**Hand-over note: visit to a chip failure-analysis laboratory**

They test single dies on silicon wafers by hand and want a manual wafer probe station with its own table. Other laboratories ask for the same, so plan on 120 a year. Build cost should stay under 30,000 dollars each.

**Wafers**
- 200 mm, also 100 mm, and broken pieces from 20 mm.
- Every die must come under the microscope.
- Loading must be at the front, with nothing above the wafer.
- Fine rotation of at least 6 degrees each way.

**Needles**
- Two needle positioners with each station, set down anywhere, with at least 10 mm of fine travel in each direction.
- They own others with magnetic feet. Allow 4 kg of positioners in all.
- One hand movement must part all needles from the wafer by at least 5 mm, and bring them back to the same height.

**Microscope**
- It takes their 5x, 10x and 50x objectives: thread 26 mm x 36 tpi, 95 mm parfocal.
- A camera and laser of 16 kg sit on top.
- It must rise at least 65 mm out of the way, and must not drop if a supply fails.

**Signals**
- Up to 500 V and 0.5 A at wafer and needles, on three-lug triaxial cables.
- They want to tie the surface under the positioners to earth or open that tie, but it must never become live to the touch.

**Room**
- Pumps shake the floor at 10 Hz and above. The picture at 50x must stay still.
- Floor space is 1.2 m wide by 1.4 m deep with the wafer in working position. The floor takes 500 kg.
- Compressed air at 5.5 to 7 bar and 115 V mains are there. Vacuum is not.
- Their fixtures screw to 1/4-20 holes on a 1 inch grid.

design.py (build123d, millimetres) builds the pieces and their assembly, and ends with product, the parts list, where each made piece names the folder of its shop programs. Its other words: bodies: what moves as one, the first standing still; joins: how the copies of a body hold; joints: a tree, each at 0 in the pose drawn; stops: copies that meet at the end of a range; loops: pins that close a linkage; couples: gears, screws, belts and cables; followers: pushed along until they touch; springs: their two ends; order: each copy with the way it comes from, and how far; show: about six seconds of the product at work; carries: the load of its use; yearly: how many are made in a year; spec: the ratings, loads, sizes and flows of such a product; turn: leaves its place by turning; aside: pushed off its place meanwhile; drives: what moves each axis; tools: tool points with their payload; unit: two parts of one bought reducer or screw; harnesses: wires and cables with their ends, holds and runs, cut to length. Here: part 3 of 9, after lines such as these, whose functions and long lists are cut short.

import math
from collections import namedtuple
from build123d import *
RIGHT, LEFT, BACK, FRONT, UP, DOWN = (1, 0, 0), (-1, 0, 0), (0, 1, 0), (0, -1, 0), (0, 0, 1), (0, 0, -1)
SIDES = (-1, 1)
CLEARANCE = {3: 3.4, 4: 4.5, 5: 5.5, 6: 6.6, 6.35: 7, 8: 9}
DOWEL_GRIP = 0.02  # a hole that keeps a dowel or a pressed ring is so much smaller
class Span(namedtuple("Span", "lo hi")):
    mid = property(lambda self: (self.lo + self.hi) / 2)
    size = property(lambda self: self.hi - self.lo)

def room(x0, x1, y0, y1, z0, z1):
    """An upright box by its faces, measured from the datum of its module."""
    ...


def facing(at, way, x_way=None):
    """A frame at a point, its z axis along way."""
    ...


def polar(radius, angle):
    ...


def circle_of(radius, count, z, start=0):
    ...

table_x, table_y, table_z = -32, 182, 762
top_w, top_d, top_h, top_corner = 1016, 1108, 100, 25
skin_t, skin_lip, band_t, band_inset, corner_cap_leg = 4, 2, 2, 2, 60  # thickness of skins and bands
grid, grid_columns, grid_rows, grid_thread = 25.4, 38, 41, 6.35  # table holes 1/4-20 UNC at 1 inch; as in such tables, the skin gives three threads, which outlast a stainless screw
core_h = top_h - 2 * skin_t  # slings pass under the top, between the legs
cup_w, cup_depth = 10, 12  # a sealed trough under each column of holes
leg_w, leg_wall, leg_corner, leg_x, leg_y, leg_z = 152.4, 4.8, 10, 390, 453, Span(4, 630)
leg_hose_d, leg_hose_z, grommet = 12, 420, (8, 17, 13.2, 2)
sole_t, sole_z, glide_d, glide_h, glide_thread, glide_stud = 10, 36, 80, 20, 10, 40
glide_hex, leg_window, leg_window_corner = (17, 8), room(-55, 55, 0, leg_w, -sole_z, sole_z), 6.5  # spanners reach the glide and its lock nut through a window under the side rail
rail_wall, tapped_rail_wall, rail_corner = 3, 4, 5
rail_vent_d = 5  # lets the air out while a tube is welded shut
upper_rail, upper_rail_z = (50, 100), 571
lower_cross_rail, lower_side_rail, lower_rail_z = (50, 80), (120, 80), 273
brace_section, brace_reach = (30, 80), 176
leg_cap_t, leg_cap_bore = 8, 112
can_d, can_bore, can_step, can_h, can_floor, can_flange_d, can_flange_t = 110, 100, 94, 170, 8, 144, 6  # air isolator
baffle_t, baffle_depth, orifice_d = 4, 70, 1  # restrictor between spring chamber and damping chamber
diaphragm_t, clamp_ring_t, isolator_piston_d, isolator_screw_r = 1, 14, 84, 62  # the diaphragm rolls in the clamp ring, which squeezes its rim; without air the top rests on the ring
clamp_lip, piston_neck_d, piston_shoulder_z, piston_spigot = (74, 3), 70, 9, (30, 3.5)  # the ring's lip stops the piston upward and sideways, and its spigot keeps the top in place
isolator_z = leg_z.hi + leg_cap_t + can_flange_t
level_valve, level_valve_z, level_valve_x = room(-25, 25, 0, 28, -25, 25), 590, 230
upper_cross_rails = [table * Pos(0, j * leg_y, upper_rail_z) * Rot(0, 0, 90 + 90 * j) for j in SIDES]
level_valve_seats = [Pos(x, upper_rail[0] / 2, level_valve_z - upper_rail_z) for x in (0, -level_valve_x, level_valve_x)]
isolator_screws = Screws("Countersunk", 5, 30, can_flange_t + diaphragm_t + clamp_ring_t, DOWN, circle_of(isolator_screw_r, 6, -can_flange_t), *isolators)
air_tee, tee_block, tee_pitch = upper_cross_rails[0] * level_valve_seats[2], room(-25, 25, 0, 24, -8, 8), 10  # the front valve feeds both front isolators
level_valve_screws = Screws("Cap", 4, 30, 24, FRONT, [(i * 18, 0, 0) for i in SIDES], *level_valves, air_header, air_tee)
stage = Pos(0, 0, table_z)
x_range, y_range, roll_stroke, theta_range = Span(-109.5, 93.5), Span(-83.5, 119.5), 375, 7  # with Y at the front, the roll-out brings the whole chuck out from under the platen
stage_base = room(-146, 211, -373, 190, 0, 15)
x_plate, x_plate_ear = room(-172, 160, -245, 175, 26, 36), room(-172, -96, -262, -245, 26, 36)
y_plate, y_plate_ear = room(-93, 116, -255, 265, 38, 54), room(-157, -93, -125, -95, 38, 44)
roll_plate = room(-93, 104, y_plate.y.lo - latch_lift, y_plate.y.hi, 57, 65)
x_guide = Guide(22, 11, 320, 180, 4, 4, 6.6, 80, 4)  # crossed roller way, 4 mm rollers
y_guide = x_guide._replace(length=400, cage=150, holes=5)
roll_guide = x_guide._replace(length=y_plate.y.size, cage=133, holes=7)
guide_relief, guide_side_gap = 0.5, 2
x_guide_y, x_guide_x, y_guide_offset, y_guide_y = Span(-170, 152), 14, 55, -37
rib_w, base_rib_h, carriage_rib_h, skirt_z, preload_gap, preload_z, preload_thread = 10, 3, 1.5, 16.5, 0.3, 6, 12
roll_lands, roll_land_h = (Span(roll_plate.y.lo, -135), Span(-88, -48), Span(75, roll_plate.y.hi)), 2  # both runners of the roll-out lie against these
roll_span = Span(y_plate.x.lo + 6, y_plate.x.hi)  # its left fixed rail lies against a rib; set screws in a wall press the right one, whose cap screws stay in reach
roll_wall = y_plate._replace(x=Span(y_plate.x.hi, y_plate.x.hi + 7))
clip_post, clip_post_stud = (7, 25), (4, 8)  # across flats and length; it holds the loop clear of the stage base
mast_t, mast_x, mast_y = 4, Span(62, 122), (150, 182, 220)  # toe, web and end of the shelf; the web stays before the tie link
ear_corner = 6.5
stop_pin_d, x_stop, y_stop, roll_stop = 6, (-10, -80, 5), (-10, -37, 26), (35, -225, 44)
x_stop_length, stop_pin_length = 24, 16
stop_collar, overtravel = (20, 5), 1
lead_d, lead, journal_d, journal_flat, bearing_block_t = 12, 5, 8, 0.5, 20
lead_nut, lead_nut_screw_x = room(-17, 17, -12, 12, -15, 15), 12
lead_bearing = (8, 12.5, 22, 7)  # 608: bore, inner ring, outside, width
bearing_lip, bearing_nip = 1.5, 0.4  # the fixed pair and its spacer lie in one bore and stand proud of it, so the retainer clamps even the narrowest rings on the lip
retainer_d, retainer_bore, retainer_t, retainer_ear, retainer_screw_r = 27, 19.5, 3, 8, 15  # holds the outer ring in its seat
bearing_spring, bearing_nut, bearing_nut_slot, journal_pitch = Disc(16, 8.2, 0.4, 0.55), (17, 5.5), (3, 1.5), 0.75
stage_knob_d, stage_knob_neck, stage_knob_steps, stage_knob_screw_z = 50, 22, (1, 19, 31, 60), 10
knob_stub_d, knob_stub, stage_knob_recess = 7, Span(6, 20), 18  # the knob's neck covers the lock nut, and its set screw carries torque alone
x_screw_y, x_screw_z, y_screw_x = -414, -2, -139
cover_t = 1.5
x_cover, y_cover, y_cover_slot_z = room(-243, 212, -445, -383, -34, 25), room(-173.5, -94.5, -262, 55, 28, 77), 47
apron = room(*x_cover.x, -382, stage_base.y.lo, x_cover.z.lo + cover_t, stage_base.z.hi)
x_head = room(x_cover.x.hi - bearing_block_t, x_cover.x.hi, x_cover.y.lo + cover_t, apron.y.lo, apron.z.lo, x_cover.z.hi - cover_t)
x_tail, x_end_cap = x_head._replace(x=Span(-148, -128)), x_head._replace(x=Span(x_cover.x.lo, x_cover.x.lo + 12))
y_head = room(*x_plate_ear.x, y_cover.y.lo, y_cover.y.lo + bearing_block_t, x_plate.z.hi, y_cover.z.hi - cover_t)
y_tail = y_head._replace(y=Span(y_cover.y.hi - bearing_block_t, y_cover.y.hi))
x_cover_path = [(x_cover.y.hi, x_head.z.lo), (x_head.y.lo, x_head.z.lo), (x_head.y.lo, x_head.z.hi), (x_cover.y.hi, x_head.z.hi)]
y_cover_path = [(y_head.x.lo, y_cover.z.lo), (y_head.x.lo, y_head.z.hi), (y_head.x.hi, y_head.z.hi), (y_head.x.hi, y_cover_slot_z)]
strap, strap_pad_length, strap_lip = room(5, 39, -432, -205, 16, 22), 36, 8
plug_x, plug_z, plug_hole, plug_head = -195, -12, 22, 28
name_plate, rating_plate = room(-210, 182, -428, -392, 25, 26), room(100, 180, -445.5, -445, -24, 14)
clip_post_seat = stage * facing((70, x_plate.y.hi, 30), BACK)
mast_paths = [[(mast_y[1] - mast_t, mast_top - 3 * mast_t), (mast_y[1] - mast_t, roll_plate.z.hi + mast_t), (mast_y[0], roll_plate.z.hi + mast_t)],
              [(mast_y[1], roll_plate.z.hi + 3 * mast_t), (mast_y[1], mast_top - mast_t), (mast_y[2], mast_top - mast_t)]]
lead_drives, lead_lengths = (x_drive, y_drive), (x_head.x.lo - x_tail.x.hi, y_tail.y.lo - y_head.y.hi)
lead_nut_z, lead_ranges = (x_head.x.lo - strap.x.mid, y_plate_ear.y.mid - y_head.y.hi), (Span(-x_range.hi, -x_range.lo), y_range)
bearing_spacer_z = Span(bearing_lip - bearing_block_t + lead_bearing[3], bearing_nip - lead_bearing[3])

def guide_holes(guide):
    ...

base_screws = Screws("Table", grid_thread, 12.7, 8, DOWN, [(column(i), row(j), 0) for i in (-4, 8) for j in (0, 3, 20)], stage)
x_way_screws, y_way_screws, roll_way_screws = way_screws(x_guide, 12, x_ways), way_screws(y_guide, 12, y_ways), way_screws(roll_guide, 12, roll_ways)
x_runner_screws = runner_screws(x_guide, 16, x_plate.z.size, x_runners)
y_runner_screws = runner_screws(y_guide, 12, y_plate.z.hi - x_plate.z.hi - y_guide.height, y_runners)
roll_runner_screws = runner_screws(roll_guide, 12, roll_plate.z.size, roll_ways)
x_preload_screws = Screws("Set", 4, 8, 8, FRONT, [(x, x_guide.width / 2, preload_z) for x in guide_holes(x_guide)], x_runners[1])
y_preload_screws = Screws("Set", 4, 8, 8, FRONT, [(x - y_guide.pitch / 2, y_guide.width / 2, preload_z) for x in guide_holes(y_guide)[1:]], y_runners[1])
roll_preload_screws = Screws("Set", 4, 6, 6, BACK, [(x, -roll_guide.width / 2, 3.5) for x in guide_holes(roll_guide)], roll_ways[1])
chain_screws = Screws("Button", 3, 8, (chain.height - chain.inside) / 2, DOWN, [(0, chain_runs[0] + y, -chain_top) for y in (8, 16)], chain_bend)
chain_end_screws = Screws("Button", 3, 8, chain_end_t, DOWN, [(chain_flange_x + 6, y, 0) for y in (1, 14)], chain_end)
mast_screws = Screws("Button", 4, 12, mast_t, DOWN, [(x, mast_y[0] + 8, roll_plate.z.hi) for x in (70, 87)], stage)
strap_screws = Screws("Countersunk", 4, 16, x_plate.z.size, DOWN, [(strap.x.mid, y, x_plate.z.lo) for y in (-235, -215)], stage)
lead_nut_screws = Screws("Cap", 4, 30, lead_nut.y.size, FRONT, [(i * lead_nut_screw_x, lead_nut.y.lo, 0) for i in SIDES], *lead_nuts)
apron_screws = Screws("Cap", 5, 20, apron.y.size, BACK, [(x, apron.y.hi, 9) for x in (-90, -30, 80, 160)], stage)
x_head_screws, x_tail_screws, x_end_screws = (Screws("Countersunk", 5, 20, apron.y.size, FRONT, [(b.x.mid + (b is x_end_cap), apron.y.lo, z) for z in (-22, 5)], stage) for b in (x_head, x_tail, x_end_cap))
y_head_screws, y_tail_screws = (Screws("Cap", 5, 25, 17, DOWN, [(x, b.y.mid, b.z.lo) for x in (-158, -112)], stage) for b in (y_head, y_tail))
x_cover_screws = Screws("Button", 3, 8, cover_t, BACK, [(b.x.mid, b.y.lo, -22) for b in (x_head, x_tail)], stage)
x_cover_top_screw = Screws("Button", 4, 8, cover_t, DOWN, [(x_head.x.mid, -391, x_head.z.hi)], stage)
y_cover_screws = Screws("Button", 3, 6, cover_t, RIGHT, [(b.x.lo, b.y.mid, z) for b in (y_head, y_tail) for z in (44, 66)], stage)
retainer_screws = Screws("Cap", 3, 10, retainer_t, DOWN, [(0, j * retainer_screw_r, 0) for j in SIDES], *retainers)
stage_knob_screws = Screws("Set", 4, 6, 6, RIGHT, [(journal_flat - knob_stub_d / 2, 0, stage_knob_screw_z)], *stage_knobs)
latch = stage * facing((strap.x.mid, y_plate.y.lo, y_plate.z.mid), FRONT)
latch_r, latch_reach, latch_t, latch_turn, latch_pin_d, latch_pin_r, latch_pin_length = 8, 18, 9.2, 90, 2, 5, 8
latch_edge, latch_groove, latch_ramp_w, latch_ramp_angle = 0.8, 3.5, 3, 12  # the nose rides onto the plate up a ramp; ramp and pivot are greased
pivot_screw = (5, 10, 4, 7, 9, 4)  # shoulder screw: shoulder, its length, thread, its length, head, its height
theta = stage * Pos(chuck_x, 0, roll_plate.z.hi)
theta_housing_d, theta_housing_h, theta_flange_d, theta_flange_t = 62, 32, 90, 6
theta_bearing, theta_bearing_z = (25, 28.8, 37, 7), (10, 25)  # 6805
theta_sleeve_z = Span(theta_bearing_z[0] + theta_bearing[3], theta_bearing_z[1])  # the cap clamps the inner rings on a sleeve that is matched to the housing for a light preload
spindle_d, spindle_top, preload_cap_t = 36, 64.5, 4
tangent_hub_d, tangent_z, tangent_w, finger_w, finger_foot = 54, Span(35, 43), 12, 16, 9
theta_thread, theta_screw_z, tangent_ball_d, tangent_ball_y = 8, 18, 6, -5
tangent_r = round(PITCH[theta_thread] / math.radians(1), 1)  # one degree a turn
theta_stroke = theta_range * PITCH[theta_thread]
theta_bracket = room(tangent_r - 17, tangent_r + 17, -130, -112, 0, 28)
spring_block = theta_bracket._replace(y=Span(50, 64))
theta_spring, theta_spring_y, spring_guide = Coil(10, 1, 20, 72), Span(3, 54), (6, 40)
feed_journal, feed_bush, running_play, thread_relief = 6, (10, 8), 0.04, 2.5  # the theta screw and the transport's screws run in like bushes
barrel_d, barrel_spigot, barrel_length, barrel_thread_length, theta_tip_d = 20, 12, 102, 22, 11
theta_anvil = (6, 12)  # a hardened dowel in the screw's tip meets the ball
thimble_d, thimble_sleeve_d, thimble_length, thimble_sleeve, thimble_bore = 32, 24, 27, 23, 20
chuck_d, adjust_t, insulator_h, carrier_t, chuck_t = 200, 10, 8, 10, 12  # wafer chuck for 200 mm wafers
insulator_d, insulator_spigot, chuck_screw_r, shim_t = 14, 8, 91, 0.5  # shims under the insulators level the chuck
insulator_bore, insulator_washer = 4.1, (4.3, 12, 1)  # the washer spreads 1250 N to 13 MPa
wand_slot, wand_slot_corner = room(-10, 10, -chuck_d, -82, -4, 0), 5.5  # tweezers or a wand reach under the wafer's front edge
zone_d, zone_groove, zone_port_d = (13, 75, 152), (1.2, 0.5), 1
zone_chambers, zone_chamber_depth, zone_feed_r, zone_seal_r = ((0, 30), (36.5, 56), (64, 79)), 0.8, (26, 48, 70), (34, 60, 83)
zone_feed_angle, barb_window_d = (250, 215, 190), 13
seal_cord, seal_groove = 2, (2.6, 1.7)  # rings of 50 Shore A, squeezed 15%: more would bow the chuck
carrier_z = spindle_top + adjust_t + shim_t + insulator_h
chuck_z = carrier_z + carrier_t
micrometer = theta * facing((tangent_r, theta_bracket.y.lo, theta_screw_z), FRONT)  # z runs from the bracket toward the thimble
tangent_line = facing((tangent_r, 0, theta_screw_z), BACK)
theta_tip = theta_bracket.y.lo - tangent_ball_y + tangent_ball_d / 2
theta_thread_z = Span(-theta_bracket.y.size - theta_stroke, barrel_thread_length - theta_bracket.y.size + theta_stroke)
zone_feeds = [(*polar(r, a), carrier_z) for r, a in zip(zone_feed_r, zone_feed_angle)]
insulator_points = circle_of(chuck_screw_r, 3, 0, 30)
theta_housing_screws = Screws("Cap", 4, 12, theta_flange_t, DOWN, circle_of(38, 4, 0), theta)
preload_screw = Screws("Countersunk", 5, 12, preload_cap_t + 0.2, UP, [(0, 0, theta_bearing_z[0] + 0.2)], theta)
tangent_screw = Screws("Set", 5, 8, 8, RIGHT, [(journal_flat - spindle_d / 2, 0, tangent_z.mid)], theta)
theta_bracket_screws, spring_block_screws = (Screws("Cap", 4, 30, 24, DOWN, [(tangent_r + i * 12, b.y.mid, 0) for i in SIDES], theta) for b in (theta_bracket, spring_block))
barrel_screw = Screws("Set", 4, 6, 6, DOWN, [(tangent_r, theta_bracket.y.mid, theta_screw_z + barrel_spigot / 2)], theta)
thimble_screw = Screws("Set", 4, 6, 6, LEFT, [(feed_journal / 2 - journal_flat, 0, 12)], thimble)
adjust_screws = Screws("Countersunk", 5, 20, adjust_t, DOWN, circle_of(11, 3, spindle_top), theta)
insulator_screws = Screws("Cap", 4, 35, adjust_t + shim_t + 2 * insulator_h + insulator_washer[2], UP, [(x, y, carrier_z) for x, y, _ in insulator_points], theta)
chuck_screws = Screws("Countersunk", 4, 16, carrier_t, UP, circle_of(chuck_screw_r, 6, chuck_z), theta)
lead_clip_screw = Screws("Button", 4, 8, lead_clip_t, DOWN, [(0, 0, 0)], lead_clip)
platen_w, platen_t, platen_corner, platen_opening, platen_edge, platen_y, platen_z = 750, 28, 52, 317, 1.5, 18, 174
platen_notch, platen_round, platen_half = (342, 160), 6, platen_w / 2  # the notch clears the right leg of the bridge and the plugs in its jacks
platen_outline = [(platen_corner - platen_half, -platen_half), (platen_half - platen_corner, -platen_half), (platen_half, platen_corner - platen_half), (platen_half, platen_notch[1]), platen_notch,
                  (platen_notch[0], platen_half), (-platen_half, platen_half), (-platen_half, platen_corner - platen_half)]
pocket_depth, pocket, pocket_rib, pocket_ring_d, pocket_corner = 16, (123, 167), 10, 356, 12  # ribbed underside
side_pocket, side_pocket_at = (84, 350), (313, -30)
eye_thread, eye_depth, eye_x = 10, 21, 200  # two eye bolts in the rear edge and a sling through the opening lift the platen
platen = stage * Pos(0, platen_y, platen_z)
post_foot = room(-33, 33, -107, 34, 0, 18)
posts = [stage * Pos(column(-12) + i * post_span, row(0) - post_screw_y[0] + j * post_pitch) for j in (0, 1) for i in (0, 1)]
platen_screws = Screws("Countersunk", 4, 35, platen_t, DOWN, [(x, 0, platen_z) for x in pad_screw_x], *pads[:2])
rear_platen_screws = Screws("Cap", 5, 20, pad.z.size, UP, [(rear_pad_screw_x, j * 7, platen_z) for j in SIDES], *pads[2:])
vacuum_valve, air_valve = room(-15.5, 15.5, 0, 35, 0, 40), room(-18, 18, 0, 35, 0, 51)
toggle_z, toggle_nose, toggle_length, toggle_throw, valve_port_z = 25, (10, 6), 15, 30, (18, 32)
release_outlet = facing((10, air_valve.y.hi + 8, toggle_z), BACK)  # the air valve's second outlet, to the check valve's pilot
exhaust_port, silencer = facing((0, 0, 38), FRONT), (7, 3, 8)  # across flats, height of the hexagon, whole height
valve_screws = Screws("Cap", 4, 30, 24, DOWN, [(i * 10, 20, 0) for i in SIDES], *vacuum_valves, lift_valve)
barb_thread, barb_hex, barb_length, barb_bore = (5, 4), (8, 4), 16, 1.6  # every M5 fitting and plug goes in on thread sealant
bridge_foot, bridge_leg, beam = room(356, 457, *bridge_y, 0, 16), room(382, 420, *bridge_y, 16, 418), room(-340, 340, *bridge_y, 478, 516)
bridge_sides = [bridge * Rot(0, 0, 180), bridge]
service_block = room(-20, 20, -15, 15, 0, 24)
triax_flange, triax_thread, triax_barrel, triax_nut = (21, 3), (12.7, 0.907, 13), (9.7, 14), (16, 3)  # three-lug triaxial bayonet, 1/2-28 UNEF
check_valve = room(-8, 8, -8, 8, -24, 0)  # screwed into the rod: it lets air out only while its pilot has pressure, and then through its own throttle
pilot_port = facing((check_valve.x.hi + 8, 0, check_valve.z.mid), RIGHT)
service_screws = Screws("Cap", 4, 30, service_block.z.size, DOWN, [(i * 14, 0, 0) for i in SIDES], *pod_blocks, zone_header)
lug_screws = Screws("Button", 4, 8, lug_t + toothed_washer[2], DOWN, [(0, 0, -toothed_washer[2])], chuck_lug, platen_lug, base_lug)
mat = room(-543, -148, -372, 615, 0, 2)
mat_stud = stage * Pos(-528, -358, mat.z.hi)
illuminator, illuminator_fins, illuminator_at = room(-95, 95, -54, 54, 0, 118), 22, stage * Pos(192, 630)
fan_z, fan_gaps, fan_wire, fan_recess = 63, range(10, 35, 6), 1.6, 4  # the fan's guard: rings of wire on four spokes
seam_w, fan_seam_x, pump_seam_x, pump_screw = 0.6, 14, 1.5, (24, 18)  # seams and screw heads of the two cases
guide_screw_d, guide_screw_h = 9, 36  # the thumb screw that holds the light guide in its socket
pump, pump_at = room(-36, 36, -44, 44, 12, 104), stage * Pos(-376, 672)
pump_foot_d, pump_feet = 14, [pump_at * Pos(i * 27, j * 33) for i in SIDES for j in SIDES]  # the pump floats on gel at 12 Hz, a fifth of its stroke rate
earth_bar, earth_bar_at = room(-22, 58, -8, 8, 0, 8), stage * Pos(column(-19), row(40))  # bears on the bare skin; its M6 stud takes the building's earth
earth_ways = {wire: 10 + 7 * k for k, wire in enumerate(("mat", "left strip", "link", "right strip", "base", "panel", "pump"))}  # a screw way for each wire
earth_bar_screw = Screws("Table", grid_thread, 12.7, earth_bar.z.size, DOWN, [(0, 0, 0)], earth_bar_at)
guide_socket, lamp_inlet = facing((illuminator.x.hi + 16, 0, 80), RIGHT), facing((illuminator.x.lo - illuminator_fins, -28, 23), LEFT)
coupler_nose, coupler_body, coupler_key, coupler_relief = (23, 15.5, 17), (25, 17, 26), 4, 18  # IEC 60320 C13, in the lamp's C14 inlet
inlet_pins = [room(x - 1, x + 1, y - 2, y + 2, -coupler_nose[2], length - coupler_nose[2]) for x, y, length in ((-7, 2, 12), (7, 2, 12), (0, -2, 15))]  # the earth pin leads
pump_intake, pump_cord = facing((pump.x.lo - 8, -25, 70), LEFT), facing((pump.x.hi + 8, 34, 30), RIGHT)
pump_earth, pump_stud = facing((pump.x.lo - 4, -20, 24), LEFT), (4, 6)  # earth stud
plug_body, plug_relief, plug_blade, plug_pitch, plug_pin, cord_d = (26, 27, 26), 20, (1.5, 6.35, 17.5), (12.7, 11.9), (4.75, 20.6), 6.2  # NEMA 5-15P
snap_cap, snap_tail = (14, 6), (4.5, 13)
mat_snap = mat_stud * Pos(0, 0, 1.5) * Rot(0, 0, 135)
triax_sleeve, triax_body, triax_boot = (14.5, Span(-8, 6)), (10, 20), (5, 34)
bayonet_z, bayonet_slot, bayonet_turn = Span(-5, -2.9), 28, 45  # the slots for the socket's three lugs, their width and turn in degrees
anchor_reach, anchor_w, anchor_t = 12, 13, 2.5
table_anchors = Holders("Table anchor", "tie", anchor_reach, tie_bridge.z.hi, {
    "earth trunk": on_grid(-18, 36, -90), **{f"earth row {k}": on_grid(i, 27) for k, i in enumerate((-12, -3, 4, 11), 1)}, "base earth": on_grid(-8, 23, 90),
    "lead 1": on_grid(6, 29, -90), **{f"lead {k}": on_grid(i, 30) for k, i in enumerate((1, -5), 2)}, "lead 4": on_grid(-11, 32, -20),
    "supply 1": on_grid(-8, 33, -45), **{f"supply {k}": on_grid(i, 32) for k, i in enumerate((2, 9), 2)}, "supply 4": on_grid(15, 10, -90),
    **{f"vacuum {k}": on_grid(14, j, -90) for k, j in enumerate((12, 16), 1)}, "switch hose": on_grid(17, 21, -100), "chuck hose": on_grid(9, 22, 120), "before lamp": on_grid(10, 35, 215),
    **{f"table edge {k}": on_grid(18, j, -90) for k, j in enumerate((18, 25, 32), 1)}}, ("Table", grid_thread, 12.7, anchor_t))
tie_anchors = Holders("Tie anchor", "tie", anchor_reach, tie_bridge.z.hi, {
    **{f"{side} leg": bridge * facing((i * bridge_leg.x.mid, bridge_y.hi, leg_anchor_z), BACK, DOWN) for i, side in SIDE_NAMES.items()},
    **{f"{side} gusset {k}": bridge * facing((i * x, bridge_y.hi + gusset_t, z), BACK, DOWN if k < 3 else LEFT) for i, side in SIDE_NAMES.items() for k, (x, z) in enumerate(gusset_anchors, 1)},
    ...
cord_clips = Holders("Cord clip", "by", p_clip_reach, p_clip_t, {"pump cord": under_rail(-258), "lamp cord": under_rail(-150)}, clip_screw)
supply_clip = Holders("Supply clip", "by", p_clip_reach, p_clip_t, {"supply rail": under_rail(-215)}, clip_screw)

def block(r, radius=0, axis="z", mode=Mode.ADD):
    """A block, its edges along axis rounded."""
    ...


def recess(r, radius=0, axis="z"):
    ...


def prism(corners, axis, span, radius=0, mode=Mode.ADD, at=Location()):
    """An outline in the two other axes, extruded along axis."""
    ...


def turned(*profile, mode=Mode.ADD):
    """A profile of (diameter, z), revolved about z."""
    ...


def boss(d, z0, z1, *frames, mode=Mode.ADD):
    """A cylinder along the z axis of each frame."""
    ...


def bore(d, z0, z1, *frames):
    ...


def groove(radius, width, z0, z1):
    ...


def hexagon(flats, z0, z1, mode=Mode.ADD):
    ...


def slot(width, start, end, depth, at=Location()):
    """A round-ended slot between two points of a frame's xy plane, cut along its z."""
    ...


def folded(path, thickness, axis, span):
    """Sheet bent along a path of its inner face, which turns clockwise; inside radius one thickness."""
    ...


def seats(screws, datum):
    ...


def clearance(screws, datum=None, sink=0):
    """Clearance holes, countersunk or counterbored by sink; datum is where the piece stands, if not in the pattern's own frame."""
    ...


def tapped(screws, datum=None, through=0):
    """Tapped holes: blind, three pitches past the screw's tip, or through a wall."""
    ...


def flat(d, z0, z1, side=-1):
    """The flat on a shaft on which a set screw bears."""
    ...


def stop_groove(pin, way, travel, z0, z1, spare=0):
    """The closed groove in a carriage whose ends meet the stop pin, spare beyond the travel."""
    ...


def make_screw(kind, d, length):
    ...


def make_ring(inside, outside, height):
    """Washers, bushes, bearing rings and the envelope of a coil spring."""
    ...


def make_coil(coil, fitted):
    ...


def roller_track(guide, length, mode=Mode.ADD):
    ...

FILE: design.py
def make_runner(guide):
    """The moving rail of a crossed roller way; preloaded, it has no play on the rollers."""
    with BuildPart() as runner:
        block(room(-guide.length / 2, guide.length / 2, 0.5, guide.width / 2, guide_relief, guide.height))
        roller_track(guide, guide.length, mode=Mode.SUBTRACT)
        bore(guide.screw, 0, guide.height, *[Pos(x, guide.screw_y) for x in guide_holes(guide)])
    return runner.part


def make_valve(body):
    with BuildPart() as valve:
        block(body, 1.5, "y")
        nose = facing((0, 0, toggle_z), FRONT)
        boss(toggle_nose[0] + 4, 0, 2, nose)
        boss(toggle_nose[0], 0, toggle_nose[1], nose)
        bore(6.1, 0.95, toggle_nose[1], nose)
        ports = [facing((0, body.y.hi, z), BACK) for z in valve_port_z]
        boss(3.2, 0, 8, *ports)
        bore(barb_bore, -4, 8, *ports)
        clearance(valve_screws, sink=body.z.size)
    return valve.part


def make_air_valve():
    with BuildPart() as valve:
        add(make_valve(air_valve))
        bore(barb_thread[0], -barb_thread[1] - 2, 0, exhaust_port)
        boss(3.2, -8, 0, release_outlet)
        bore(barb_bore, -12, 0, release_outlet)
    return valve.part


def make_check_valve():
    with BuildPart() as valve:
        block(check_valve, 2)
        boss(barb_thread[0], 0, barb_thread[1])
        boss(3.2, -8, 0, pilot_port)
        bore(barb_thread[0], check_valve.z.lo, check_valve.z.lo + barb_thread[1] + 2)
        bore(barb_bore, check_valve.z.lo, barb_thread[1])
        bore(barb_bore, -10, 0, pilot_port)
    return valve.part


def make_silencer():
    flats, seat, height = silencer
    with BuildPart() as muffler:
        turned((0, -barb_thread[1]), (barb_thread[0], -barb_thread[1]), (barb_thread[0], 0), (flats - 1, 0), (flats - 1, seat), (flats - 2.5, height), (0, height))
        hexagon(flats, 0, seat)
        bore(2.5, -barb_thread[1], height - 1.5)
    return muffler.part


def make_toggle():
    with BuildPart() as toggle:
        Sphere(3)
        turned((0, 0), (2.6, 0), (4.4, toggle_length - 1), (3, toggle_length), (0, toggle_length))
    return toggle.part


def make_service_block(ports, inlet=False):
    with BuildPart() as unit:
        block(service_block, 2)
        boss(3.2, 0, 8, *[facing(((k - (ports - 1) / 2) * 10, service_block.y.hi, 8), BACK) for k in range(ports)])
        if inlet:
            boss(3.2, 0, 8, facing((0, service_block.y.lo, 8), FRONT))
        clearance(service_screws)
    return unit.part


def make_mains_plug():
    (width, depth, length), blade_y = plug_body, plug_pitch[1] / 2
    with BuildPart() as plug:
        with BuildSketch():
            RectangleRounded(width, depth, 8)
        extrude(amount=length / 2)
        with BuildSketch(Plane.XY.offset(length / 2)):
            RectangleRounded(width, depth, 8)
        with BuildSketch(Plane.XY.offset(length)):
            RectangleRounded(13, 11, 4)
        loft()
        boss(cord_d + 3, length, length + plug_relief)
        with Locations(*[(i * plug_pitch[0] / 2, blade_y, -plug_blade[2] / 2) for i in SIDES]):
            Box(*plug_blade)
        boss(plug_pin[0], -plug_pin[1], 0, Pos(0, -blade_y))
    return plug.part


def coupler_outline(play=0.0):
    """The nose of a C13 coupler, with its two bevelled corners."""
    w, h = coupler_nose[0] / 2 + play, coupler_nose[1] / 2 + play
    return [(-w, h), (-w, coupler_key - h), (coupler_key - w, -h), (w - coupler_key, -h), (w, coupler_key - h), (w, h)]


def make_lamp_coupler():
    width, depth, length = coupler_body
    with BuildPart() as coupler:
        prism(coupler_outline(), "z", (-coupler_nose[2], 0), 1)
        block(room(-width / 2, width / 2, -depth / 2, depth / 2, 0, length), 4)
        turned((0, length), (depth - 3, length), (cord_d + 2, length + coupler_relief), (0, length + coupler_relief))
        for pin in inlet_pins:
            recess(pin)
    return coupler.part


def make_pin_plug(pin, grip):
    with BuildPart() as plug:
        turned((0, -pin[1]), (0.6 * pin[0], -pin[1]), (pin[0], 1 - pin[1]), (pin[0], 0), (grip[0], 0), (grip[0], 0.7 * grip[1]), (0.6 * grip[0], grip[1]), (0, grip[1]))
    return plug.part


def make_triax_plug():
    (sleeve_d, sleeve), (body_d, body), (boot_d, boot) = triax_sleeve, triax_body, triax_boot
    with BuildPart() as plug:
        turned((0, 0), (triax_barrel[0] + 0.1, 0), (triax_barrel[0] + 0.1, sleeve.lo), (sleeve_d, sleeve.lo), (sleeve_d, sleeve.hi), (body_d, sleeve.hi), (body_d, body), (boot_d, boot), (0, boot))
        for lug in (90, 210, 330):
            for turn, floor in ((bayonet_turn, bayonet_z.lo), (0, sleeve.lo)):  # a slot runs round from each lug, and out to the mouth
                with BuildSketch(Plane.XZ.rotated((0, 0, lug - bayonet_turn - bayonet_slot / 2))):
                    with Locations((0, floor)):
                        Rectangle(sleeve_d, bayonet_z.hi - floor, align=Align.MIN)
                revolve(axis=Axis.Z, revolution_arc=turn + bayonet_slot, mode=Mode.SUBTRACT)
    return plug.part


def make_mat_snap():
    with BuildPart() as snap:
        boss(snap_cap[0], 0, snap_cap[1])
        fillet(snap.edges().sort_by(Axis.Z)[-1], 2)
        boss(snap_tail[0], 0, snap_tail[1], facing((0, 0, snap_cap[1] / 2), RIGHT))
        with Locations(mat_snap.inverse() * mat_stud):
            add(make_mat_stud(), mode=Mode.SUBTRACT)
    return snap.part


# ---- Table
def make_leg():
    with BuildPart() as leg:
        with BuildSketch(Plane.XY.offset(leg_z.lo)):
            RectangleRounded(leg_w, leg_w, leg_corner)
            RectangleRounded(leg_w - 2 * leg_wall, leg_w - 2 * leg_wall, leg_corner - leg_wall, mode=Mode.SUBTRACT)
        extrude(amount=leg_z.size)
        bore(leg_hose_d, 0, leg_w, facing((0, 0, leg_hose_z), BACK))
        recess(leg_window, leg_window_corner, "y")
    return leg.part


def make_grommet():
    inside, flange, bead, lip = grommet
    with BuildPart() as ring:
        turned((inside, -lip), (flange, -lip), (flange, 0), (leg_hose_d, 0), (leg_hose_d, leg_wall), (bead, leg_wall), (leg_hose_d - 1, leg_wall + lip), (inside, leg_wall + lip))
    return ring.part


def make_sole_plate():
    with BuildPart() as sole:
        with BuildSketch():
            RectangleRounded(leg_w - 2 * leg_wall - 0.2, leg_w - 2 * leg_wall - 0.2, leg_corner)
            Circle(glide_thread / 2, mode=Mode.SUBTRACT)
        extrude(amount=sole_t)
    return sole.part


def make_glide():
    flats, plate = glide_hex[0], glide_h - glide_hex[1]
    with BuildPart() as glide:
        turned((0, 0), (glide_d, 0), (glide_d, plate / 2), (20, plate), (glide_thread, plate), (glide_thread, glide_h + glide_stud), (0, glide_h + glide_stud))
        hexagon(flats, plate, glide_h)
    return glide.part


def make_leg_cap():
    with BuildPart() as cap:
        with BuildSketch(Plane.XY.offset(-can_flange_t)):
            RectangleRounded(leg_w, leg_w, leg_corner)
            Circle(leg_cap_bore / 2, mode=Mode.SUBTRACT)
        extrude(amount=-leg_cap_t)
        tapped(isolator_screws, through=leg_cap_t)
    return cap.part


def make_rail(section, length, wall=rail_wall):
    with BuildPart() as rail:
        with BuildSketch(Plane.YZ):
            RectangleRounded(*section, rail_corner)
            RectangleRounded(section[0] - 2 * wall, section[1] - 2 * wall, rail_corner - wall, mode=Mode.SUBTRACT)
        extrude(amount=length / 2, both=True)
        bore(rail_vent_d, -section[1], 0)
    return rail.part


def make_upper_cross_rail():
    with BuildPart() as rail:
        add(make_rail(upper_rail, 2 * leg_x - leg_w, tapped_rail_wall))
        bore(level_valve_screws.d, -level_valve_screws.length, 0, *[at * seat for at in level_valve_seats for seat in level_valve_screws.seats])
        for clips in (cord_clips, supply_clip):
            tapped(clips.screws, upper_cross_rails[1], tapped_rail_wall)
    return rail.part


def make_lower_cross_rail():
    return make_rail(lower_cross_rail, 2 * leg_x - leg_w)


def make_upper_side_rail():
    return make_rail(upper_rail, 2 * leg_y - leg_w)


def make_lower_side_rail():
    return make_rail(lower_side_rail, 2 * leg_y - leg_w)


def make_brace():
    half, w = brace_reach / math.sqrt(2), brace_section[0]
    with BuildPart() as brace:
        add(make_rail(brace_section, 2 * (half + w)))
        prism([(-half - w, -w), (half + w, -w), (half - w, w), (w - half, w)], "z", (-half, half), mode=Mode.INTERSECT)  # both ends mitred 45 degrees
    return brace.part


def make_isolator_can():
    with BuildPart() as can:
        turned((0, -can_h), (can_d, -can_h), (can_d, -can_flange_t), (can_flange_d, -can_flange_t), (can_flange_d, 0), (can_bore, 0), (can_bore, -baffle_depth),
               (can_step, -baffle_depth), (can_step, can_floor - can_h), (0, can_floor - can_h))
        bore(barb_thread[0], -can_h, 0)
        clearance(isolator_screws)
    return can.part


def make_baffle():
    return make_ring(orifice_d, can_bore - 0.1, baffle_t)


def make_diaphragm():
    roll = (can_bore - isolator_piston_d) / 4 - 0.1
    with BuildPart() as diaphragm:
        with BuildSketch(Plane.XZ):
            Rectangle(can_flange_d / 2, diaphragm_t, align=Align.MIN)
            with Locations(((can_bore + isolator_piston_d) / 4, 0)):
                SlotOverall(4 * roll, 2 * roll, rotation=90)
                SlotOverall(4 * roll - 2 * diaphragm_t, 2 * (roll - diaphragm_t), rotation=90, mode=Mode.SUBTRACT)
            Rectangle(can_flange_d, can_flange_d, align=(Align.MIN, Align.MAX), mode=Mode.SUBTRACT)
        revolve(axis=Axis.Z)
        clearance(isolator_screws)
    return diaphragm.part


def make_clamp_ring():
    with BuildPart() as ring:
        boss(can_flange_d, diaphragm_t, diaphragm_t + clamp_ring_t)
        bore(can_bore, 0, diaphragm_t + clamp_ring_t - clamp_lip[1])
        bore(clamp_lip[0], 0, diaphragm_t + clamp_ring_t)
        clearance(isolator_screws)
    return ring.part


def make_isolator_piston():
    top = table_z - top_h - isolator_z
    with BuildPart() as piston:
        boss(isolator_piston_d, diaphragm_t, piston_shoulder_z)
        fillet(piston.edges().sort_by(Axis.Z)[0], 1.5)
        boss(piston_neck_d, piston_shoulder_z, top)
        boss(piston_spigot[0], top, top + piston_spigot[1])
        chamfer(piston.edges().sort_by(Axis.Z)[-1], 1)
    return piston.part


def make_level_valve():
    with BuildPart() as valve:
        block(level_valve, 3, "y")
        block(room(-20, 60, 8, 20, level_valve.z.hi, level_valve.z.hi + 5))  # sensing arm
        reach = table_z - top_h - level_valve_z
        boss(6, level_valve.z.hi, reach, Pos(52, level_valve.y.mid))
        boss(18, reach - 4, reach, Pos(52, level_valve.y.mid))
        boss(3.2, level_valve.z.lo - 8, 0, *[Pos(i * 8, level_valve.y.mid) for i in SIDES])
        clearance(level_valve_screws, sink=level_valve.y.size)
    return valve.part


def make_air_header():
    with BuildPart() as unit:
        block(level_valve, 3, "y")
        boss(3.2, level_valve.z.lo - 8, 0, *[Pos(12 * k - 18, level_valve.y.mid) for k in range(4)])
        boss(11.7, 0, 24, facing((level_valve.x.hi, level_valve.y.mid, 0), RIGHT))  # plug of a 1/4 inch air coupling
        boss(22, 0, 22, facing((0, level_valve.y.hi, 0), BACK))
        clearance(level_valve_screws, sink=level_valve.y.size)
    return unit.part


def make_air_tee():
    with BuildPart() as unit:
        block(tee_block, 2, "y")
        boss(3.2, tee_block.z.lo - 8, 0, *[Pos(k * tee_pitch, tee_block.y.mid) for k in (-1, 0, 1)])
        clearance(level_valve_screws)
    return unit.part


def make_top_skin():
    with BuildPart() as skin:
        with BuildSketch(mode=Mode.PRIVATE) as outline:
            RectangleRounded(top_w, top_d, top_corner)
        holes = [at * Wire.make_circle(grid_thread / 2) for at in GridLocations(grid, grid, grid_columns, grid_rows)]
        extrude(Face(outline.face().outer_wire(), holes), amount=-skin_t, clean=False)
    return skin.part


def make_bottom_skin():
    with BuildPart() as skin:
        with BuildSketch():
            RectangleRounded(top_w + 2 * skin_lip, top_d + 2 * skin_lip, top_corner + skin_lip)
            with GridLocations(2 * leg_x, 2 * leg_y, 2, 2):
                Circle(piston_spigot[0] / 2 + 2, mode=Mode.SUBTRACT)
        extrude(amount=-skin_t)
    return skin.part

def make_honeycomb_core():
    with BuildPart() as honeycomb:
        with BuildSketch():
            RectangleRounded(top_w - 2 * (band_inset + band_t), top_d - 2 * (band_inset + band_t), top_corner)
        extrude(amount=core_h)
        with BuildSketch(Plane.XY.offset(core_h)):
            with GridLocations(grid, grid, grid_columns, 1):
                Rectangle(cup_w, grid * grid_rows)
        extrude(amount=-cup_depth, mode=Mode.SUBTRACT)
    return honeycomb.part


def make_band(side):
    with BuildPart() as band:
        Box(side - 2 * corner_cap_leg, band_t, core_h, align=(Align.CENTER, Align.MAX, Align.MIN))
    return band.part


def make_front_band():
    return make_band(top_w)


def make_side_band():
    return make_band(top_d)


def make_corner_cap():
    with BuildPart() as cap:
        with BuildSketch():
            with Locations((top_corner - corner_cap_leg, top_corner - corner_cap_leg)):
                RectangleRounded(2 * corner_cap_leg, 2 * corner_cap_leg, top_corner)
                RectangleRounded(2 * (corner_cap_leg - band_t), 2 * (corner_cap_leg - band_t), top_corner - band_t, mode=Mode.SUBTRACT)
                Rectangle(corner_cap_leg, corner_cap_leg, align=Align.MIN, mode=Mode.INTERSECT)
        extrude(amount=core_h)
    return cap.part


def make_mat():
    with BuildPart() as sheet:
        block(mat, 8)
        for at, foot in ((posts[0], post_foot), (posts[2], post_foot), (bridge_sides[0], bridge_foot)):
            with Locations(stage.inverse() * at * Pos(foot.x.mid, foot.y.mid)):
                Box(foot.x.size + 1, foot.y.size + 1, foot.z.size, mode=Mode.SUBTRACT)
        for at in table_anchors.frames:  # the anchors stand on the steel, in windows
            slot(anchor_w + 8, (0, 0), (0, anchor_reach), mat.z.size, stage.inverse() * at)
    return sheet.part


def make_mat_stud():
    with BuildPart() as stud:
        turned((0, 0), (15, 0), (15, 1), (9, 1.5), (10, 4), (0, 4.5))
    return stud.part


def seam(case, x, radius):
    """The seam round a case whose edges along x are rounded."""
    gap = case._replace(x=Span(x - seam_w / 2, x + seam_w / 2))
    recess(gap)
    block(room(*gap.x, gap.y.lo + seam_w, gap.y.hi - seam_w, gap.z.lo + seam_w, gap.z.hi - seam_w), radius - seam_w, "x")


def make_illuminator():
    with BuildPart() as lamp:
        block(illuminator._replace(z=Span(8, illuminator.z.hi)), 4, "x")
        boss(16, 0, 8, *[Pos(i * 78, j * 38) for i in SIDES for j in SIDES])
        boss(26, -16, 0, guide_socket, Pos(0, 0, -45) * guide_socket)  # light guide socket and dimmer
        for d, foot in ((4, 0), (guide_screw_d, guide_screw_h - guide_screw_d)):
            boss(d, foot, guide_screw_h, Pos(guide_socket.position) * Pos(-8, 0))
    return lamp.part


def make_illuminator_fan_cover():
    r = illuminator
    case = room(r.x.lo - illuminator_fins, r.x.lo, r.y.lo + 2, r.y.hi - 2, 10, r.z.hi - 2)
    with BuildPart() as cover:
        block(case, 10, "x")
        seam(case, r.x.lo - fan_seam_x, 10)
        with Locations((r.x.lo - illuminator_fins / 2, 0, r.z.hi)):
            with GridLocations(1, 8, 1, 11):
                Box(illuminator_fins - 6, 4, 24, mode=Mode.SUBTRACT)
        with BuildSketch(Plane(facing((case.x.lo, 0, fan_z), RIGHT))):
            for radius in reversed(fan_gaps):
                Circle(radius + (fan_gaps.step - fan_wire) / 2)
                Circle(radius - (fan_gaps.step - fan_wire) / 2, mode=Mode.SUBTRACT)
            for angle in (-45, 45):
                Rectangle(case.y.size, fan_wire, rotation=angle, mode=Mode.SUBTRACT)
        extrude(amount=fan_recess, mode=Mode.SUBTRACT)
        prism(coupler_outline(0.1), "z", (-coupler_nose[2], 0), 1, Mode.SUBTRACT, lamp_inlet)
        for pin in inlet_pins:
            with Locations(lamp_inlet * Pos(*(span.mid for span in pin))):
                Box(*(span.size for span in pin))
    return cover.part


def make_vacuum_pump():
    with BuildPart() as unit:
        block(pump, 3, "x")
        for i in SIDES:
            seam(pump, i * (pump.x.hi - pump_seam_x), 3)
        with Locations(*[facing((i * pump_screw[0], j * pump.y.hi, pump_screw[1]), (0, j, 0)) for i in SIDES for j in SIDES]):
            add(make_screw("Button", 3, 6))
        boss(3.2, -8, 0, pump_intake)
        boss(10, -8, 0, pump_cord)
        boss(pump_stud[0], 0, pump_stud[1], pump_earth)
        boss(8, -4, 0, pump_earth)
    return unit.part


def make_pump_foot():
    with BuildPart() as foot:
        turned((0, 0), (pump_foot_d - 4, 0), (pump_foot_d, pump.z.lo), (0, pump.z.lo))
    return foot.part


def make_earth_bar():
    stud = Pos(earth_bar.x.lo + 8, 0, earth_bar.z.hi)
    with BuildPart() as bar:
        block(earth_bar, 1)
        boss(6, 0, 14, stud)
        prism([polar(10 / math.sqrt(3), 60 * k) for k in range(6)], "z", (0, 5), at=stud)
        bore(2.5, *earth_bar.y, *[facing((x, 0, earth_bar.z.mid), BACK) for x in earth_ways.values()])
        boss(5, 0, 3, *[Pos(x, 0, earth_bar.z.hi) for x in earth_ways.values()])
        clearance(earth_bar_screw)
    return bar.part


# ---- Wafer stage
def make_stage_base():
    with BuildPart() as base:
        block(stage_base)
        for j, y in zip(SIDES, x_guide_y):
            datum = y - j * x_guide.width / 2
            block(room(stage_base.x.lo, x_guide_x + x_guide.length / 2, datum, datum - j * rib_w, stage_base.z.hi, stage_base.z.hi + base_rib_h))
        clearance(base_screws, sink=stage_base.z.size)
        tapped(x_way_screws, stage)
        tapped(apron_screws)
        tapped(lug_screws, stage)
        bore(stop_pin_d - DOWEL_GRIP, *stage_base.z, Pos(x_stop[:2]))
    return base.part


def make_x_carriage():
    with BuildPart() as carriage:
        block(x_plate)
        block(x_plate_ear)
        fillet(carriage.edges().filter_by(Axis.Z).sort_by_distance((x_plate_ear.x.hi, x_plate.y.lo, x_plate.z.mid))[0], ear_corner)
        front, back = x_guide_y.lo - x_guide.width / 2, x_guide_y.hi + x_guide.width / 2 + preload_gap
        for skirt in ((front - rib_w, front), (back, x_plate.y.hi)):
            block(room(*x_plate.x, *skirt, skirt_z, x_plate.z.lo))
        for i in SIDES:
            datum = y_plate.x.mid + i * (y_guide_offset - y_guide.width / 2)
            block(room(datum, datum - i * rib_w, *x_plate.y, x_plate.z.hi, x_plate.z.hi + carriage_rib_h))
        tapped(x_preload_screws, stage, rib_w)
        stop_groove(x_stop, RIGHT, x_range, x_plate.z.lo, x_stop[2] + x_stop_length + 1, overtravel)
        bore(stop_pin_d - DOWEL_GRIP, 0, stop_pin_length, Pos(y_stop))
        clearance(x_runner_screws, stage, x_plate.z.size)
        clearance(strap_screws)
        for screws in (y_way_screws, y_head_screws, y_tail_screws, tie_anchors.screws):
            tapped(screws, stage, x_plate.z.size)
        tapped(chain_screws, stage)
        bore(clip_post_stud[0], -clip_post_stud[1] - 2, 0, stage.inverse() * clip_post_seat)
    return carriage.part


def make_y_carriage():
    ledge, half = roll_guide.width + guide_side_gap, y_guide.width / 2
    with BuildPart() as carriage:
        block(y_plate._replace(z=y_plate_ear.z))
        block(y_plate_ear)
        fillet(carriage.edges().filter_by(Axis.Z).sort_by_distance((y_plate.x.lo, y_plate_ear.y.mid, y_plate_ear.z.mid))[:2], ear_corner)
        block(y_plate)
        block(roll_wall)
        for i, edge, gap in zip(SIDES, roll_span, (0, preload_gap)):
            middle = y_plate.x.mid + i * y_guide_offset
            recess(room(middle - i * (half + guide_side_gap), middle + i * (half + gap), *y_plate.y, y_plate.z.lo, x_plate.z.hi + y_guide.height))
            recess(room(edge + i * gap, edge - i * ledge, *y_plate.y, roll_plate.z.lo - roll_guide.height, y_plate.z.hi))
        tapped(roll_preload_screws, stage, roll_wall.x.size)
        tapped(y_preload_screws, stage, preload_thread)
        bore(CLEARANCE[y_preload_screws.d], preload_thread - y_preload_screws.length, y_guide_offset, *seats(y_preload_screws, stage))
        stop_groove(y_stop, BACK, y_range, y_plate.z.lo, y_stop[2] + stop_pin_length + 1, overtravel)
        bore(stop_pin_d - DOWEL_GRIP, *y_plate.z, Pos(roll_stop[:2]))
        clearance(y_runner_screws, stage, y_plate.z.size)
        tapped(roll_way_screws, stage, y_plate.z.size)
        tapped(lead_nut_screws, stage, y_plate_ear.z.size)
        bore(pivot_screw[2], -pivot_screw[3] - 2, 0, stage.inverse() * latch)
        bore(latch_pin_d - DOWEL_GRIP, -6, 0, stage.inverse() * latch * Pos(latch_pin_r, 0))
    return carriage.part


def make_roll_out_plate():
    with BuildPart() as plate:
        block(roll_plate, 3)
        for land in roll_lands:
            block(room(roll_span.lo + roll_guide.width, roll_span.hi - roll_guide.width, *land, roll_plate.z.lo - roll_land_h, roll_plate.z.lo))
        stop_groove(roll_stop, FRONT, (0, roll_stroke), roll_plate.z.lo - roll_land_h, roll_stop[2] + stop_pin_length + 0.5)
        clearance(roll_runner_screws, stage, roll_plate.z.size)
        for screws in (theta_housing_screws, theta_bracket_screws, spring_block_screws, valve_screws, service_screws):
            tapped(screws, stage, roll_plate.z.size)
        for screws in (tie_anchors.screws, mast_screws):
            tapped(screws, stage, roll_plate.z.size + roll_land_h)
    return plate.part


def make_chain_mast():
    with BuildPart() as mast:
        for path in mast_paths:
            folded(path, mast_t, "x", mast_x)
        clearance(mast_screws)
        for screws in (chain_end_screws, tie_anchors.screws):
            tapped(screws, stage, mast_t)
    return mast.part


def make_latch():
    with BuildPart() as button:
        with BuildSketch():
            with Locations((0, (latch_reach - latch_r) / 2)):
                SlotOverall(latch_reach + latch_r, 2 * latch_r, rotation=90)
        extrude(amount=latch_t)
        chamfer(button.faces().sort_by(Axis.Z)[-1].edges(), latch_edge)
        prism([(latch_r - latch_ramp_w, 0), (latch_r + latch_ramp_w, 0), (latch_r + latch_ramp_w, 2 * latch_ramp_w * math.tan(math.radians(latch_ramp_angle)))], "y", (-latch_r, latch_reach), mode=Mode.SUBTRACT)
        with BuildSketch():
            with BuildLine(mode=Mode.PRIVATE):
                swing = CenterArc((0, 0), latch_pin_r, -latch_turn + 1, latch_turn - 2)
            SlotArc(swing, latch_pin_d + 0.2)
        extrude(amount=latch_groove, mode=Mode.SUBTRACT)
        bore(pivot_screw[0], 0, latch_t)
    return button.part


def make_drive_strap():
    with BuildPart() as bar:
        block(strap)
        block(room(*strap.x, strap.y.lo, strap.y.lo + strap_pad_length, x_screw_z + lead_nut.y.hi, strap.z.lo))
        block(room(*strap.x, x_plate.y.lo, strap.y.hi, strap.z.hi, x_plate.z.lo))
        block(room(*strap.x, x_plate.y.lo - strap_lip, x_plate.y.lo, strap.z.hi, x_plate.z.hi))  # squares the strap on the carriage's edge
        tapped(strap_screws, through=x_plate.z.lo - strap.z.lo)
        tapped(lead_nut_screws, stage)
    return bar.part


def make_apron():
    with BuildPart() as plate:
        block(apron)
        for screws in (apron_screws, x_head_screws, x_tail_screws, x_end_screws):
            clearance(screws)
    return plate.part


def bearing_seats(drive):
    """Seats for a lead screw's fixed pair and its floating bearing."""
    at, length = stage.inverse() * lead_drives[drive], lead_lengths[drive]
    _, _, outside, width = lead_bearing
    bore(outside - 4, -bearing_block_t, length + bearing_block_t, at)
    for z0, z1 in ((bearing_lip - bearing_block_t, 0), (length, length + width + 1)):
        bore(outside, z0, z1, at)
    tapped(retainer_screws, stage)


def make_bearing_spacer():
    return make_ring(retainer_bore - 0.5, lead_bearing[2] - 0.1, bearing_spacer_z.size)


def make_bearing_retainer():
    with BuildPart() as plate:
        with BuildSketch() as outline:
            Circle(retainer_d / 2)
            SlotCenterToCenter(2 * retainer_screw_r, retainer_ear, rotation=90)
            fillet([v for v in outline.vertices() if 1 < abs(v.Y) < retainer_d / 2], 2)
            Circle(retainer_bore / 2, mode=Mode.SUBTRACT)
        extrude(amount=retainer_t)
        clearance(retainer_screws)
    return plate.part


def make_x_block(body, screws):
    with BuildPart() as support:
        block(body)
        chamfer(support.edges().filter_by(Axis.X).group_by(Axis.Y)[0], cover_t)
        bearing_seats(0)
        for pattern in (screws, x_cover_screws, x_cover_top_screw):
            tapped(pattern)
    return support.part


def make_x_head_block():
    return make_x_block(x_head, x_head_screws)


def make_x_tail_block():
    return make_x_block(x_tail, x_tail_screws)


def make_x_end_cap():
    return make_x_block(x_end_cap, x_end_screws)


def make_y_block(body, screws):
    with BuildPart() as support:
        block(body)
        chamfer(support.edges().filter_by(Axis.Y).group_by(Axis.Z)[-1], cover_t)
        bearing_seats(1)
        clearance(screws, sink=body.z.size)
        tapped(y_cover_screws)
    return support.part


def make_y_head_block():
    return make_y_block(y_head, y_head_screws)


def make_y_tail_block():
    return make_y_block(y_tail, y_tail_screws)


def make_x_cover():
    with BuildPart() as cover:
        folded(x_cover_path, cover_t, "x", x_cover.x)
        bore(plug_hole, 0, cover_t, facing((plug_x, x_cover.y.lo, plug_z), BACK))
        clearance(x_cover_screws)
        clearance(x_cover_top_screw)
    return cover.part


def make_y_cover():
    with BuildPart() as cover:
        folded(y_cover_path, cover_t, "y", y_cover.y)
        clearance(y_cover_screws)
    return cover.part


def make_hole_plug():
    with BuildPart() as plug:
        turned((0, 1.5), (plug_head - 2, 1.5), (plug_head, 0), (plug_hole - 0.1, 0), (plug_hole - 0.1, -cover_t), (plug_hole + 0.7, -cover_t - 0.1), (plug_hole - 1, -6), (plug_hole - 2.4, -6), (plug_hole - 2.4, 0), (0, 0))
    return plug.part


def make_name_plate():
    with BuildPart() as plate:
        block(name_plate, 10)
    return plate.part


def make_rating_plate():
    with BuildPart() as plate:
        block(rating_plate, 2, "y")
    return plate.part


def make_lead_screw(drive):
    length, (shoulder, end) = lead_lengths[drive], (-bearing_block_t - z for z in knob_stub)
    with BuildPart() as screw:
        boss(knob_stub_d - 0.02, end, shoulder)
        boss(journal_d, shoulder, length + lead_bearing[3])
        boss(lead_d, bearing_nip, length)
        for i, face, reach in zip(SIDES, lead_nut.z, lead_ranges[drive]):
            boss(stop_collar[0], 0, i * stop_collar[1], Pos(0, 0, lead_nut_z[drive] + face + reach))
        flat(knob_stub_d, end, shoulder - 1)
    return screw.part


def make_lead_nut():
    with BuildPart() as nut:
        block(lead_nut, 2)
        bore(lead_d + 0.1, *lead_nut.z)
        clearance(lead_nut_screws)
    return nut.part


def make_bearing_nut():
    (d, height), (width, depth) = bearing_nut, bearing_nut_slot
    with BuildPart() as nut:
        add(make_ring(journal_d, d, height))
        with PolarLocations(d / 2, 4):
            Box(2 * depth, width, 2 * (height - 1), mode=Mode.SUBTRACT)
    return nut.part


def make_stage_knob():
    step, neck, cone, end = stage_knob_steps
    with BuildPart() as knob:
        turned((0, step), (stage_knob_neck, step), (stage_knob_neck, neck), (stage_knob_d, cone), (stage_knob_d, end - 2), (stage_knob_d - 4, end), (0, end))
        bore(stage_knob_recess, step, knob_stub.lo)
        bore(knob_stub_d, step, knob_stub.hi + 2)
        tapped(stage_knob_screws, through=stage_knob_neck)
    return knob.part


# ---- Theta stage and chuck
def make_theta_housing():
    _, _, outside, width = theta_bearing
    with BuildPart() as housing:
        boss(theta_flange_d, 0, theta_flange_t)
        boss(theta_housing_d, 0, theta_housing_h)
        bore(outside - 3, 0, theta_housing_h)
        bore(outside - DOWEL_GRIP, 0, theta_bearing_z[0] + width)
        bore(outside - DOWEL_GRIP, theta_bearing_z[1], theta_housing_h)
        clearance(theta_housing_screws)
    return housing.part


def make_theta_spindle():
    journal, shoulder, foot = theta_bearing[0], theta_bearing[1] - 0.3, theta_bearing_z[0] + 0.2
    with BuildPart() as spindle:
        turned((0, foot), (journal - 1, foot), (journal, foot + 0.5), (journal, theta_housing_h), (shoulder, theta_housing_h), (shoulder, theta_housing_h + 2), (spindle_d, theta_housing_h + 2), (spindle_d, spindle_top), (0, spindle_top))
        flat(spindle_d, *tangent_z)
        tapped(preload_screw)
        tapped(adjust_screws)
    return spindle.part


def make_theta_sleeve():
    return make_ring(theta_bearing[0] + 0.1, theta_bearing[1] - 0.3, theta_sleeve_z.size)


def make_preload_cap():
    with BuildPart() as cap:
        boss(theta_bearing[1] - 0.3, theta_bearing_z[0] - preload_cap_t, theta_bearing_z[0])
        clearance(preload_screw)
    return cap.part


def make_tangent_arm():
    with BuildPart() as arm:
        with BuildSketch(Plane.XY.offset(tangent_z.lo)) as outline:
            Circle(tangent_hub_d / 2)
            Rectangle(tangent_r + finger_w / 2, tangent_w, align=(Align.MIN, Align.CENTER))
            fillet(outline.vertices().filter_by_position(Axis.X, 1, tangent_hub_d / 2), 6)
        extrude(amount=tangent_z.size)
        block(room(tangent_r - finger_w / 2, tangent_r + finger_w / 2, -tangent_w / 2, tangent_w / 2, finger_foot, tangent_z.lo))
        bore(spindle_d + 0.03, *tangent_z)
        bore(tangent_ball_d - 0.05, -tangent_w, tangent_ball_y + tangent_ball_d / 2, tangent_line)
        bore(theta_spring.d + 1, theta_spring_y.lo, tangent_w, tangent_line)
        tapped(tangent_screw, through=tangent_hub_d)
    return arm.part


def make_theta_bracket():
    with BuildPart() as bracket:
        block(theta_bracket)
        bore(barrel_spigot, -theta_bracket.y.size, 0, theta.inverse() * micrometer)
        clearance(theta_bracket_screws, sink=theta_bracket.z.size)
        tapped(barrel_screw)
    return bracket.part


def make_spring_block():
    with BuildPart() as seat:
        block(spring_block)
        bore(theta_spring.d + 1, *theta_spring_y, tangent_line)
        bore(spring_guide[0] - DOWEL_GRIP, *spring_block.y, tangent_line)
        clearance(spring_block_screws, sink=spring_block.z.size)
    return seat.part


def make_theta_spring():
    return make_coil(theta_spring, theta_spring_y.size)


def make_theta_barrel():
    with BuildPart() as barrel:
        boss(barrel_spigot - 0.02, -theta_bracket.y.size, 0)
        boss(barrel_d, 0, barrel_length)
        bore(theta_thread, -theta_bracket.y.size, barrel_length)
        bore(theta_thread + 0.5, barrel_thread_length - theta_bracket.y.size, barrel_length)
        bore(feed_bush[0], barrel_length - feed_bush[1], barrel_length)
    return barrel.part


def make_theta_screw():
    end = barrel_length + theta_stroke + thimble_bore - 2
    with BuildPart() as screw:
        boss(feed_journal - running_play, theta_tip, end)
        boss(theta_tip_d, theta_tip, theta_thread_z.lo)
        boss(theta_thread, theta_thread_z.lo + thread_relief, theta_thread_z.hi)
        flat(feed_journal, end - 12, end, 1)
        bore(theta_anvil[0] - DOWEL_GRIP, theta_tip, theta_tip + theta_anvil[1])
    return screw.part


def make_thimble():
    with BuildPart() as knob:
        turned((0, -thimble_sleeve), (thimble_sleeve_d, -thimble_sleeve), (thimble_sleeve_d, 4), (thimble_d, 8), (thimble_d, thimble_length - 1.5), (thimble_d - 3, thimble_length), (0, thimble_length))
        bore(barrel_d + 0.4, -thimble_sleeve, 0)
        bore(feed_journal, 0, thimble_bore)
        tapped(thimble_screw, through=thimble_d)
    return knob.part


def make_adjustment_plate():
    with BuildPart() as plate:
        boss(chuck_d, spindle_top, spindle_top + adjust_t)
        bore(insulator_spigot, 0, carrier_z, *map(Pos, insulator_points))
        bore(barb_window_d, -carrier_z, 0, *map(Pos, zone_feeds))
        clearance(adjust_screws)
        tapped(lead_clip_screw, theta, adjust_t)
    return plate.part


def make_insulator():
    with BuildPart() as insulator:
        boss(insulator_d, 0, insulator_h)
        boss(insulator_spigot - 0.1, 0.5 - adjust_t / 2, 0)
        bore(insulator_bore, -adjust_t, insulator_h)
    return insulator.part


def make_chuck_carrier():
    with BuildPart() as carrier:
        boss(chuck_d, carrier_z, chuck_z)
        for radius in zone_seal_r:
            groove(radius, seal_groove[0], chuck_z - seal_groove[1], chuck_z)
        bore(barb_thread[0], 0, carrier_t, *map(Pos, zone_feeds))
        clearance(chuck_screws)
        tapped(insulator_screws, through=carrier_t)
        tapped(lug_screws, theta, carrier_t)
    return carrier.part


def make_chuck():
    top = chuck_z + chuck_t
    with BuildPart() as chuck:
        boss(chuck_d, chuck_z, top)
        chamfer(chuck.edges().sort_by(Axis.Z)[-1], 0.3)
        for d, (inner, outer) in zip(zone_d, zone_chambers):
            groove(d / 2, zone_groove[0], top - zone_groove[1], top)
            groove((inner + outer) / 2, outer - inner, chuck_z, chuck_z + zone_chamber_depth)
            for port_d, end in ((3 * zone_port_d, top - 4), (zone_port_d, top)):
                bore(port_d, chuck_z, end, *map(Pos, circle_of(d / 2, 4, 0, 45)))
        recess(wand_slot._replace(z=Span(top + wand_slot.z.lo, top)), wand_slot_corner)
        tapped(chuck_screws)
    return chuck.part

# ---- Platen and lift
def make_platen():
    with BuildPart() as plate:
        prism(platen_outline, "z", (0, platen_t), platen_round)
        bore(platen_opening, 0, platen_t)
        chamfer(plate.faces().sort_by(Axis.Z)[-1].edges(), platen_edge)
        with BuildSketch() as pockets:
            cells = GridLocations(pocket[0] + pocket_rib, pocket[1] + pocket_rib, 4, 4).local_locations
            with Locations(*[cell for cell in cells if cell.position.length > pocket_ring_d / 2]):
                Rectangle(*pocket)
            with Locations(*[(i * side_pocket_at[0], side_pocket_at[1]) for i in SIDES]):
                Rectangle(*side_pocket)
            Circle(pocket_ring_d / 2, mode=Mode.SUBTRACT)
            fillet(pockets.vertices(), pocket_corner)
        extrude(amount=pocket_depth, mode=Mode.SUBTRACT)
        clearance(platen_screws, platen)
        tapped(rear_platen_screws, platen)
        tapped(lug_screws, platen)
        bore(eye_thread, -eye_depth, 0, *[facing((i * eye_x, platen_half, platen_t / 2), BACK) for i in SIDES])
    return plate.part
